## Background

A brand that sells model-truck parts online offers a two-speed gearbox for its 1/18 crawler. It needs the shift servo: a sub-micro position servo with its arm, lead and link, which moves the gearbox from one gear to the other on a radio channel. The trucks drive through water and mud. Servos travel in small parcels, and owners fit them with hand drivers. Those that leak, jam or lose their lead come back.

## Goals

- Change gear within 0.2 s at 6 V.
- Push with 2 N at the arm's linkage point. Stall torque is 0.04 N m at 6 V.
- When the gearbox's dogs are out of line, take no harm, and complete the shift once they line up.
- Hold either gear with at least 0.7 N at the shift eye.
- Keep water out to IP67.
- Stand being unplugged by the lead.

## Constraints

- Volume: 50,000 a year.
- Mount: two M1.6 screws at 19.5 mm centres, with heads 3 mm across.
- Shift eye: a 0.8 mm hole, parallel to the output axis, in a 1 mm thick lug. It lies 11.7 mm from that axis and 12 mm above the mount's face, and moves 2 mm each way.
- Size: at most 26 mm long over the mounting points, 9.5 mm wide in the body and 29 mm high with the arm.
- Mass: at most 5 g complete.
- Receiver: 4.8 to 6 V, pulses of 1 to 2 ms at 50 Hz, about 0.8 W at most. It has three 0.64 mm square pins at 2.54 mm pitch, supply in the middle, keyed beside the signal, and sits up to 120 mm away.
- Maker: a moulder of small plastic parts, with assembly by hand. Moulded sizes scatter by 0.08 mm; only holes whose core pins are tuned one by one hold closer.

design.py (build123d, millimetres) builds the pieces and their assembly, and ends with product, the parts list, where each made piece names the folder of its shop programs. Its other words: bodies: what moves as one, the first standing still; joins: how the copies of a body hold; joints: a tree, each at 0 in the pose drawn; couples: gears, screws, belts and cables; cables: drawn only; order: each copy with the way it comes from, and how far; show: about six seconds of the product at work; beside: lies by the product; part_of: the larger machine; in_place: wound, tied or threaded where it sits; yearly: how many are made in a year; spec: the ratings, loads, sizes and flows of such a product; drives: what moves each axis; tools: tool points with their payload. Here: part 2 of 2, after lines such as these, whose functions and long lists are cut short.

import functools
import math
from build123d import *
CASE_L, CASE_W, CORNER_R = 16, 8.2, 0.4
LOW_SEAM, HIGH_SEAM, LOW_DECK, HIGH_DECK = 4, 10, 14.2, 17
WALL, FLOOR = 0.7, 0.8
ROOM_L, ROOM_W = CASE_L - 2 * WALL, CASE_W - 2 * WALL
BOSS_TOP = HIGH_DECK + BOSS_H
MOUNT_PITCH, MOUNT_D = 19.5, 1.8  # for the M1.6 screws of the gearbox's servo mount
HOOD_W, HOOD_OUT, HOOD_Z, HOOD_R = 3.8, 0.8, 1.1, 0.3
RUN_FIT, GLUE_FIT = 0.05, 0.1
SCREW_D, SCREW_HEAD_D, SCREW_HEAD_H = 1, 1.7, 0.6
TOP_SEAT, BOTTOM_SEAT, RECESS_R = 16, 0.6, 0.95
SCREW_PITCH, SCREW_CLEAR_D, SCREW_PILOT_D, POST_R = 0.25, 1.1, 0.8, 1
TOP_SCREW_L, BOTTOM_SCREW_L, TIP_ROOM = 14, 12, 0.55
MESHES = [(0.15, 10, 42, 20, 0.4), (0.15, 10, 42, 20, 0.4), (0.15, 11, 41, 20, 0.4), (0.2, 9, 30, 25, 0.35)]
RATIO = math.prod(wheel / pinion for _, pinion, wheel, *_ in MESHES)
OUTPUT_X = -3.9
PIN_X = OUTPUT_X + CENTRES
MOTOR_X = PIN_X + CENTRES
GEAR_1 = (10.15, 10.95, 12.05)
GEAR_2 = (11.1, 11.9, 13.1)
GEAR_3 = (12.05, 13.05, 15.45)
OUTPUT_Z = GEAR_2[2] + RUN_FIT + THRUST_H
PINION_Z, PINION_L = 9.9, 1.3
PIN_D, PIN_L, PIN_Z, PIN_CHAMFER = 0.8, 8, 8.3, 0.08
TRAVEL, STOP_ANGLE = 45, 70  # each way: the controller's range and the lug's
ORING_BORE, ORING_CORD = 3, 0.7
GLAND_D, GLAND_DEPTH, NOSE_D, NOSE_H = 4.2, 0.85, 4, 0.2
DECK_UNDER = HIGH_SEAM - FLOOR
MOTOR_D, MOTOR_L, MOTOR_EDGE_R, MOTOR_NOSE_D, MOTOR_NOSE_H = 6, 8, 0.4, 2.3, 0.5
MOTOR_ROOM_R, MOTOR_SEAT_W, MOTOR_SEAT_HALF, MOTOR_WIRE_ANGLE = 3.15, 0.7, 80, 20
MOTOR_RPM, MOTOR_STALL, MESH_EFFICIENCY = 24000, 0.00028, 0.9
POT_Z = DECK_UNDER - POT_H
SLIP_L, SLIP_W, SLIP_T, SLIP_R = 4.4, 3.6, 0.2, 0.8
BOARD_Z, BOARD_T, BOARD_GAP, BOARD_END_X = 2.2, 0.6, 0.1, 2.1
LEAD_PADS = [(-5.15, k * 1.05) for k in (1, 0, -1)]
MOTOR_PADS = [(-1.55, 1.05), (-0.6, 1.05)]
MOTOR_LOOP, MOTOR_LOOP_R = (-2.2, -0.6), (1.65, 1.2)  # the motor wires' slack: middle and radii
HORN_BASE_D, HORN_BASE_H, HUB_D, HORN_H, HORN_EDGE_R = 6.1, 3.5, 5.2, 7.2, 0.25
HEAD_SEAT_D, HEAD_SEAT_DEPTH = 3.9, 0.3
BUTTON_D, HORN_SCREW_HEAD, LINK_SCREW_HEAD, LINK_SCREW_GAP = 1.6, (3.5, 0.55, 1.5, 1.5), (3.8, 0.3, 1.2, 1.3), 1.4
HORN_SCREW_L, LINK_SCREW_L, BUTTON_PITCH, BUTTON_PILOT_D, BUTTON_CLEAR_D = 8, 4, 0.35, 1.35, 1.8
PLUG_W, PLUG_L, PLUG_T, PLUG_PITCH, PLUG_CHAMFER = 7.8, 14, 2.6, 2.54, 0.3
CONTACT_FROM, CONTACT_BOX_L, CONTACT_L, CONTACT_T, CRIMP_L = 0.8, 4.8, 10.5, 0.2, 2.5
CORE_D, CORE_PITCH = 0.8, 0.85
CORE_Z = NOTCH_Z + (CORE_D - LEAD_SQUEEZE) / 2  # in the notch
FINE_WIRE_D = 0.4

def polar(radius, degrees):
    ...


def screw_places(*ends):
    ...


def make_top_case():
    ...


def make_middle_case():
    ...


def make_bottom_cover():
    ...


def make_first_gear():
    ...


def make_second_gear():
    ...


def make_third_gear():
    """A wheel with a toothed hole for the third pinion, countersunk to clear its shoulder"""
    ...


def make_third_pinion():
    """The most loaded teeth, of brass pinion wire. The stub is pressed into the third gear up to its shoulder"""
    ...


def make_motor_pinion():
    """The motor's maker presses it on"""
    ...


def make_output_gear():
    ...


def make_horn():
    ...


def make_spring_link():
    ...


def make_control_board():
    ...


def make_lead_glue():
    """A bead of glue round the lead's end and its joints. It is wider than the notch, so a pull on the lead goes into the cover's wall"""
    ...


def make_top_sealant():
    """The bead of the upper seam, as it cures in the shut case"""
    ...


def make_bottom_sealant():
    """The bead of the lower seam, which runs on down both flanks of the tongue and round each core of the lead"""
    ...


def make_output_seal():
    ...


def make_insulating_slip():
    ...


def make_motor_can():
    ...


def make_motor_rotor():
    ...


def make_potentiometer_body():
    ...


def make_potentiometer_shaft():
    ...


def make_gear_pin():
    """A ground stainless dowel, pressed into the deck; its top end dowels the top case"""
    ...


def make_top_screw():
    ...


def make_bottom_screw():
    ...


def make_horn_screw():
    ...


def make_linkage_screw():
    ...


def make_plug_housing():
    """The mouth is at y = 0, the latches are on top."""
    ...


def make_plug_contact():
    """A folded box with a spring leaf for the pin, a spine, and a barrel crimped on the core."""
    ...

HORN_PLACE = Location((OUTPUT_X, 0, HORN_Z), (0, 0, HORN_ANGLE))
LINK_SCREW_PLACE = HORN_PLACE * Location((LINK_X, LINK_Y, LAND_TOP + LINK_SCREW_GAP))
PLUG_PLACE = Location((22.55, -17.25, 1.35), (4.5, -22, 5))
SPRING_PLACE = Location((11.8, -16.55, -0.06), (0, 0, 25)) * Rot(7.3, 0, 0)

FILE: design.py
if __name__ == "__main__":
    top_screw, bottom_screw, contact = make_top_screw(), make_bottom_screw(), make_plug_contact()
    assembly = Compound(children=[
        Location() * make_bottom_cover(),  # Bottom cover-1
        Location() * make_middle_case(),  # Middle case-1
        Location() * make_top_case(),  # Top case-1
        Location((0, 0, BOARD_Z)) * make_control_board(),  # Control board-1
        Location((BOARD_GAP - ROOM_L / 2, 0, BOARD_Z)) * make_lead_glue(),  # Lead glue-1
        Location((MOTOR_X, 0, DECK_UNDER)) * make_motor_can(),  # Motor can-1
        Location((MOTOR_X, 0, DECK_UNDER)) * make_motor_rotor(),  # Motor rotor-1
        Location((MOTOR_X, 0, PINION_Z)) * make_motor_pinion(),  # Motor pinion-1
        Location((OUTPUT_X, 0, POT_Z)) * make_potentiometer_body(),  # Potentiometer body-1
        Location((OUTPUT_X, 0, POT_Z)) * make_potentiometer_shaft(),  # Potentiometer shaft-1
        Location((OUTPUT_X, 0, POT_Z - SLIP_T)) * make_insulating_slip(),  # Insulating slip-1
        Location((PIN_X, 0, PIN_Z)) * make_gear_pin(),  # Gear pin-1
        Location((PIN_X, 0, GEAR_1[0])) * make_first_gear(),  # First gear-1
        Location((OUTPUT_X, 0, GEAR_2[0])) * make_second_gear(),  # Second gear-1
        Location((PIN_X, 0, GEAR_3[0])) * make_third_gear(),  # Third gear-1
        Location((PIN_X, 0, GEAR_3[0])) * make_third_pinion(),  # Third pinion-1
        Location((OUTPUT_X, 0, OUTPUT_Z)) * make_output_gear(),  # Output gear-1
        Location((OUTPUT_X, 0, BOSS_TOP - GLAND_DEPTH / 2)) * make_output_seal(),  # Output seal-1
        Location() * make_top_sealant(),  # Top sealant-1
        Location() * make_bottom_sealant(),  # Bottom sealant-1
        *[Location((x, y, TOP_SEAT)) * top_screw for x, y in screw_places(-1)],  # Top screw
        *[Location((x, y, BOTTOM_SEAT), (180, 0, 0)) * bottom_screw for x, y in screw_places(1)],  # Bottom screw
        HORN_PLACE * make_horn(),  # Horn-1
        HORN_PLACE * Location((0, 0, HORN_H - HEAD_SEAT_DEPTH)) * make_horn_screw(),  # Horn screw-1
        LINK_SCREW_PLACE * make_linkage_screw(),  # Linkage screw-1
        SPRING_PLACE * make_spring_link(),  # Spring link-1
        PLUG_PLACE * make_plug_housing(),  # Plug housing-1
        *[PLUG_PLACE * Location((k * PLUG_PITCH, CONTACT_FROM, PLUG_T / 2)) * contact for k in (-1, 0, 1)],  # Plug contact
    ])


def thread(d, pitch, length):
    """A screw with a negative pitch forms its own thread."""
    return [{"male": True, "d": d, "pitch": pitch, "from": [0, 0, 0], "to": [0, 0, -length]}]


def hinge(name, x, z):
    return {"name": name, "type": "hinge", "on": "case", "moves": name, "at": [x, 0, z], "axis": [0, 0, 1]}


def wire(d, colour, points):
    """A core through the points; at each it heads halfway between the stretches before and after."""
    points = [Vector(p) for p in points]
    stretches = [(b - a).normalized() for a, b in zip(points, points[1:])]
    ways = [(a + b).normalized() for a, b in zip(stretches[:1] + stretches, stretches + stretches[-1:])]
    return {"d": d, "finish": f"{colour} plastic", "through": [["case", list(p), list(way)] for p, way in zip(points, ways)]}


LEAD_LOOP = [(-13, 5.2), (-11.4, 10.2), (-6.5, 13.4), (0, 13.8), (6.8, 11.2), (11, 6.3), (11.7, 0.3), (9.5, -6), (4.6, -10), (-2.4, -10),
             (-9.3, -6.7), (-14.9, -0.5), (-16.6, 6.7), (-13, 13.5), (-5, 19.2), (4, 19.8), (12.2, 16.5)]
LEAD_TWIST = [[(-10.6, 0.8, 1.9), (-12.3, 2.4, 2.1)], [(-10.6, 0.1, 1.3), (-12.5, 2, 1.3)], [(-10.8, -0.5, 0.7), (-12.7, 1.7, 0.45)]]
LEAD_FAN = [[(17.3, 11.3, 2.2), (19.1, 6.6, 2.4), (19.8, 1.6, 2.4)], [(17.7, 10.2, 1.4), (20.2, 5.6, 1.8), (21.3, 1.2, 2.8)], [(17.9, 9.6, 0.5), (20.8, 4.8, 1), (22.8, 0.8, 3)]]


def lead_core(k, colour):
    across = (1 - k) * CORE_PITCH
    inside = [(*LEAD_PADS[k], BOARD_Z - CORE_D / 2), (-ROOM_L / 2, across, CORE_Z), (-CASE_L / 2 - HOOD_OUT, across, CORE_Z)]
    loop = [(x, y, (2.5 - k) * CORE_PITCH) for x, y in LEAD_LOOP]
    in_plug = [(PLUG_PLACE * Location(((k - 1) * PLUG_PITCH, y, PLUG_T / 2))).position for y in (PLUG_L, CONTACT_FROM + CONTACT_L - CRIMP_L)]
    return wire(CORE_D, colour, inside + LEAD_TWIST[k] + loop + LEAD_FAN[k] + in_plug)


def motor_wire(k, colour):
    """From the motor's end cap along the floor, round a loop of slack under the board, and up to its pad"""
    (x, y), (out_x, out_y) = MOTOR_PADS[k], polar(MOTOR_D / 2, 180 + MOTOR_WIRE_ANGLE * (2 - k))
    low, bend, middle = FLOOR + FINE_WIRE_D / 2 + RUN_FIT, MOTOR_LOOP_R[k], MOTOR_LOOP
    loop = [(middle[0] + dx, middle[1] + dy, low) for dx, dy in (polar(bend, a) for a in (270, 225, 180, 135))]
    return wire(FINE_WIRE_D, colour, [(MOTOR_X + out_x, out_y, DECK_UNDER - MOTOR_L + FINE_WIRE_D / 2), *loop, (x, y, BOARD_Z - FINE_WIRE_D / 2)])


MOTOR = "coreless motor 6 x 8, shaft 0.8 with brass pinion of 10 teeth, module 0.15, 6 V, 24000 rpm, 0.28 mN m and 0.13 A at stall"
POT = "servo potentiometer 6 mm, 5k linear, carbon track, board pins, flatted shaft 0.9 of hardened stainless steel"
PLUG = "servo plug, 3-way, 2.54 mm pitch, keyed, with gilt crimp contacts, 3 A"
SEALANT = "silicone-free MS polymer sealant, one bead"
STALL = MOTOR_STALL * RATIO * MESH_EFFICIENCY ** len(MESHES)
# The spring gives 0.4 N mm a degree. With the dogs baulked in mid-stroke it is wound 35 degrees, which is 2.1 N at the linkage screw; the shift shaft
# then follows by 10 degrees (2 mm), and 25 hold it in gear. Jammed in the far gear at full travel it is wound 55: 22 N mm and 1350 MPa, as the coil meets the hub.
SHIFT_FORCE, SHIFT_ANGLE = 2, 35  # newtons at the linkage screw; degrees from the centre to each gear
UP, DOWN = [0, 0, 1], [0, 0, -1]

product = {
    "name": "Sub-micro transmission shift servo",
    "yearly": 50000,
    "part_of": "two-speed gearbox of a 1/18 model crawler",
    "pieces": {
        "Bottom cover": {"folder": "bottom_cover", "material": "PBT-GF30", "finish": "#1b1a1c plastic"},
        "Middle case": {"folder": "middle_case", "material": "PBT-GF30", "finish": "#1b1a1c plastic"},
        "Top case": {"folder": "top_case", "material": "PBT-GF30", "finish": "#1b1a1c plastic"},
        "Control board": {"folder": "control_board", "material": "FR4", "finish": "green"},
        "Lead glue": {"bought": "UV-curing acrylic adhesive for wire tacking, one bead", "material": "acrylic", "finish": "clear", "grams": 0.007},
        "Motor can": {"bought": MOTOR, "material": "steel, nickel plated", "finish": "nickel", "grams": 0.92},
        "Motor rotor": {"bought": MOTOR, "material": "stainless steel", "finish": "steel", "grams": 0.035},
        "Motor pinion": {"bought": MOTOR, "material": "brass", "finish": "brass", "grams": 0.017},
        "Potentiometer body": {"bought": POT, "material": "PBT-GF30", "finish": "black plastic", "grams": 0.14},
        "Potentiometer shaft": {"bought": POT, "material": "stainless steel 420", "finish": "steel", "grams": 0.07},
        "Insulating slip": {"folder": "insulating_slip", "material": "PET", "finish": "clear"},
        "Gear pin": {"bought": f"ISO2338 {PIN_D}x{PIN_L}", "material": "stainless steel", "finish": "stainless steel"},
        "First gear": {"folder": "first_gear", "material": "acetal (POM)", "finish": "#f2f0ea plastic"},
        "Second gear": {"folder": "second_gear", "material": "acetal (POM)", "finish": "#f2f0ea plastic"},
        "Third gear": {"folder": "third_gear", "material": "PA6-GF30", "finish": "#e9e3d2 plastic"},
        "Third pinion": {"folder": "third_pinion", "material": "brass C360", "finish": "brass"},
        "Output gear": {"folder": "output_gear", "material": "PA6-GF30", "finish": "#e9e3d2 plastic"},
        # The O-ring is of 50 Shore A, so that it drags little
        "Output seal": {"bought": f"ORING {ORING_BORE}x{ORING_CORD}", "material": "rubber NBR", "finish": "black rubber"},
        # The sealant is free of silicone, whose vapour would foul the motor's brushes and the potentiometer's track
        "Top sealant": {"bought": SEALANT, "material": "MS polymer", "finish": "black rubber", "grams": 0.005},
        "Bottom sealant": {"bought": SEALANT, "material": "MS polymer", "finish": "black rubber", "grams": 0.007},
        "Top screw": {"bought": "thread-forming pan head screw M1 x 14, cross recess", "material": "steel", "finish": "nickel", "threads": thread(SCREW_D, -SCREW_PITCH, TOP_SCREW_L)},
        "Bottom screw": {"bought": "thread-forming pan head screw M1 x 12, cross recess", "material": "steel", "finish": "nickel", "threads": thread(SCREW_D, -SCREW_PITCH, BOTTOM_SCREW_L)},
        "Horn": {"folder": "horn", "material": "PA6-GF30", "finish": "#343233 plastic"},
        "Horn screw": {"bought": "thread-forming button head socket screw M1.6 x 8, wide head 3.5", "material": "steel", "finish": "blackened steel", "threads": thread(BUTTON_D, -BUTTON_PITCH, HORN_SCREW_L)},
        "Linkage screw": {"bought": "thread-forming button head socket screw M1.6 x 4, wide head 3.8", "material": "steel", "finish": "blackened steel", "threads": thread(BUTTON_D, -BUTTON_PITCH, LINK_SCREW_L)},
        "Spring link": {"folder": "spring_link", "material": "stainless spring steel 301", "finish": "stainless steel"},
        "Plug housing": {"bought": PLUG, "material": "PA6", "finish": "#242424 plastic", "grams": 0.2},
        "Plug contact": {"bought": PLUG, "material": "phosphor bronze", "finish": "gold", "grams": 0.08},
    },
    "bodies": {
        "case": ["Bottom cover-1", "Middle case-1", "Top case-1"],
        "output": ["Output gear-1", "Potentiometer shaft-1", "Horn-1", "Horn screw-1", "Linkage screw-1"],
        "third gear": ["Third gear-1", "Third pinion-1"],
        "second gear": ["Second gear-1"],
        "first gear": ["First gear-1"],
        "rotor": ["Motor rotor-1", "Motor pinion-1"],
    },
    "joins": [
        ["Motor can-1", "Middle case-1", "glue"],
        ["Potentiometer body-1", "Middle case-1", "glue"],
        ["Insulating slip-1", "Potentiometer body-1", "glue"],
        ["Gear pin-1", "Middle case-1", "press"],
        ["Third pinion-1", "Third gear-1", "press"],
        ["Output gear-1", "Potentiometer shaft-1", "press"],
        ["Control board-1", "Potentiometer body-1", "solder"],
        ["Lead glue-1", "Control board-1", "glue"],
        ["Top sealant-1", "Middle case-1", "glue"],
        ["Top sealant-1", "Top case-1", "glue"],
        ["Bottom sealant-1", "Middle case-1", "glue"],
        ["Bottom sealant-1", "Bottom cover-1", "glue"],
    ],
    "joints": [
        # The range is the controller's; the lug meets its stops at STOP_ANGLE, further out
        {**hinge("output", OUTPUT_X, HIGH_DECK), "range": [-TRAVEL, TRAVEL]},
        hinge("third gear", PIN_X, GEAR_3[1]),
        hinge("second gear", OUTPUT_X, GEAR_2[1]),
        hinge("first gear", PIN_X, GEAR_1[1]),
        hinge("rotor", MOTOR_X, DECK_UNDER),
    ],
    "couples": [
        {"follows": "third gear", "drive": "output", "ratio": -MESHES[3][2] / MESHES[3][1], "between": ["Third pinion-1", "Output gear-1"]},
        {"follows": "second gear", "drive": "third gear", "ratio": -MESHES[2][2] / MESHES[2][1], "between": ["Second gear-1", "Third gear-1"]},
        {"follows": "first gear", "drive": "second gear", "ratio": -MESHES[1][2] / MESHES[1][1], "between": ["First gear-1", "Second gear-1"]},
        {"follows": "rotor", "drive": "first gear", "ratio": -MESHES[0][2] / MESHES[0][1], "between": ["Motor pinion-1", "First gear-1"]},
    ],
    "drives": [{"joint": "output", "by": ["Motor can-1", "Motor rotor-1"], "rated": round(0.45 * STALL, 3), "peak": round(STALL, 3), "speed": round(6 * MOTOR_RPM / RATIO), "brake": False}],
    "tools": [{"on": "Linkage screw-1", "at": list(LINK_SCREW_PLACE.position), "payload_kg": SHIFT_FORCE / 10}],
    # Supply: 4.8 to 6 V from the receiver, 0.14 A at stall, through the red and black cores (30 AWG) to J1.
    # Logic: 3.3 V, 5 mA, from the regulator U3. Command: pulses of 1 to 2 ms on the white core, through R1 to the controller U1.
    # Motor: H-bridge U2 (1.8 A), red and blue wires. Potentiometer: across 3.3 V, its wiper on U1's converter, by its own three pins.
    # There is no brake, fuse or stop button: the spring link, the radio's end points and the controller's cap of 45% drive after 0.2 s protect the motor.
    "cables": [
        *[lead_core(k, colour) for k, colour in enumerate(("black", "#e8280c", "white"))],
        *[motor_wire(k, colour) for k, colour in enumerate(("red", "blue"))],
    ],
    "beside": ["Spring link-1"],
    "order": [
        {"group": "third gear", "steps": [
            {"put": ["Third gear-1"]},
            {"put": ["Third pinion-1"], "from": UP, "travel": 4},
        ]},
        {"put": ["Middle case-1"]},
        {"put": ["Motor can-1", "Motor rotor-1", "Motor pinion-1"], "from": DOWN, "travel": 14},
        {"put": ["Potentiometer body-1", "Potentiometer shaft-1"], "from": DOWN, "travel": 16},
        {"put": ["Insulating slip-1"], "from": DOWN, "travel": 8},
        {"put": ["Gear pin-1"], "from": UP, "travel": 10},
        # Pin, shaft, teeth and journal get a plastic-safe grease, which is kept off the seams
        {"put": ["First gear-1"], "from": UP, "travel": 10},
        {"put": ["Second gear-1"], "from": UP, "travel": 10},
        {"put": ["@third gear"], "from": UP, "travel": 10},
        # The potentiometer is centred, and backed by an anvil while the output gear is pressed on
        {"put": ["Output gear-1"], "from": UP, "travel": 10},
        # Both grooves are filled a little proud, and the case is screwed shut before the sealant skins, with the output running so that its journal centres the top case
        {"put": ["Top sealant-1"], "in_place": "poured"},
        {"put": ["Top case-1"], "from": UP, "travel": 12},
        # Upside down, the board drops over the three pins on to the four ribs. Pins, motor wires and lead are soldered on its open face, which is then lacquered
        {"put": ["Control board-1"], "from": DOWN, "travel": 6},
        {"put": ["Lead glue-1"], "in_place": "poured"},
        # The lead is bedded in sealant on the tongue, and the cover's rebate is filled with it
        {"put": ["Bottom sealant-1"], "in_place": "poured"},
        {"put": ["Bottom cover-1"], "from": DOWN, "travel": 6},
        {"put": ["Top screw-1", "Top screw-2"], "from": UP, "travel": 20},
        {"put": ["Bottom screw-1", "Bottom screw-2"], "from": DOWN, "travel": 15},
        # The O-ring goes in last, greased, so that shutting the case drives no air through the wet sealant
        {"put": ["Output seal-1"], "from": UP, "travel": 6},
        {"put": ["Horn-1"], "from": UP, "travel": 6},
        {"put": ["Horn screw-1"], "from": UP, "travel": 10},
        # The linkage screw is only started; the fitter drives it down on the spring's leg
        {"put": ["Linkage screw-1"], "from": UP, "travel": 10},
        {"put": ["Plug housing-1", "Plug contact-1", "Plug contact-2", "Plug contact-3"], "from": UP, "travel": 10},
        {"put": ["Spring link-1"], "from": UP, "travel": 10},
    ],
    "show": [
        {"move": {"output": SHIFT_ANGLE}, "seconds": 0.8},
        {"move": {"output": -SHIFT_ANGLE}, "seconds": 1.2},
        {"move": {"output": TRAVEL}, "seconds": 1.4},
        {"move": {"output": -TRAVEL}, "seconds": 1.8},
        {"move": {"output": 0}, "seconds": 1},
    ],
    "spec": {
        "grams": 4.3, "volts": 6, "watts": 0.8, "ip": 67,
        "mates": [["Top case-1", f"holes {MOUNT_PITCH}"]],
        "loads": [{"on": "Linkage screw-1", "newtons": SHIFT_FORCE, "way": [0, 1, 0]}, {"joint": "output", "newton_metres": round(STALL, 3)}],
    },
}
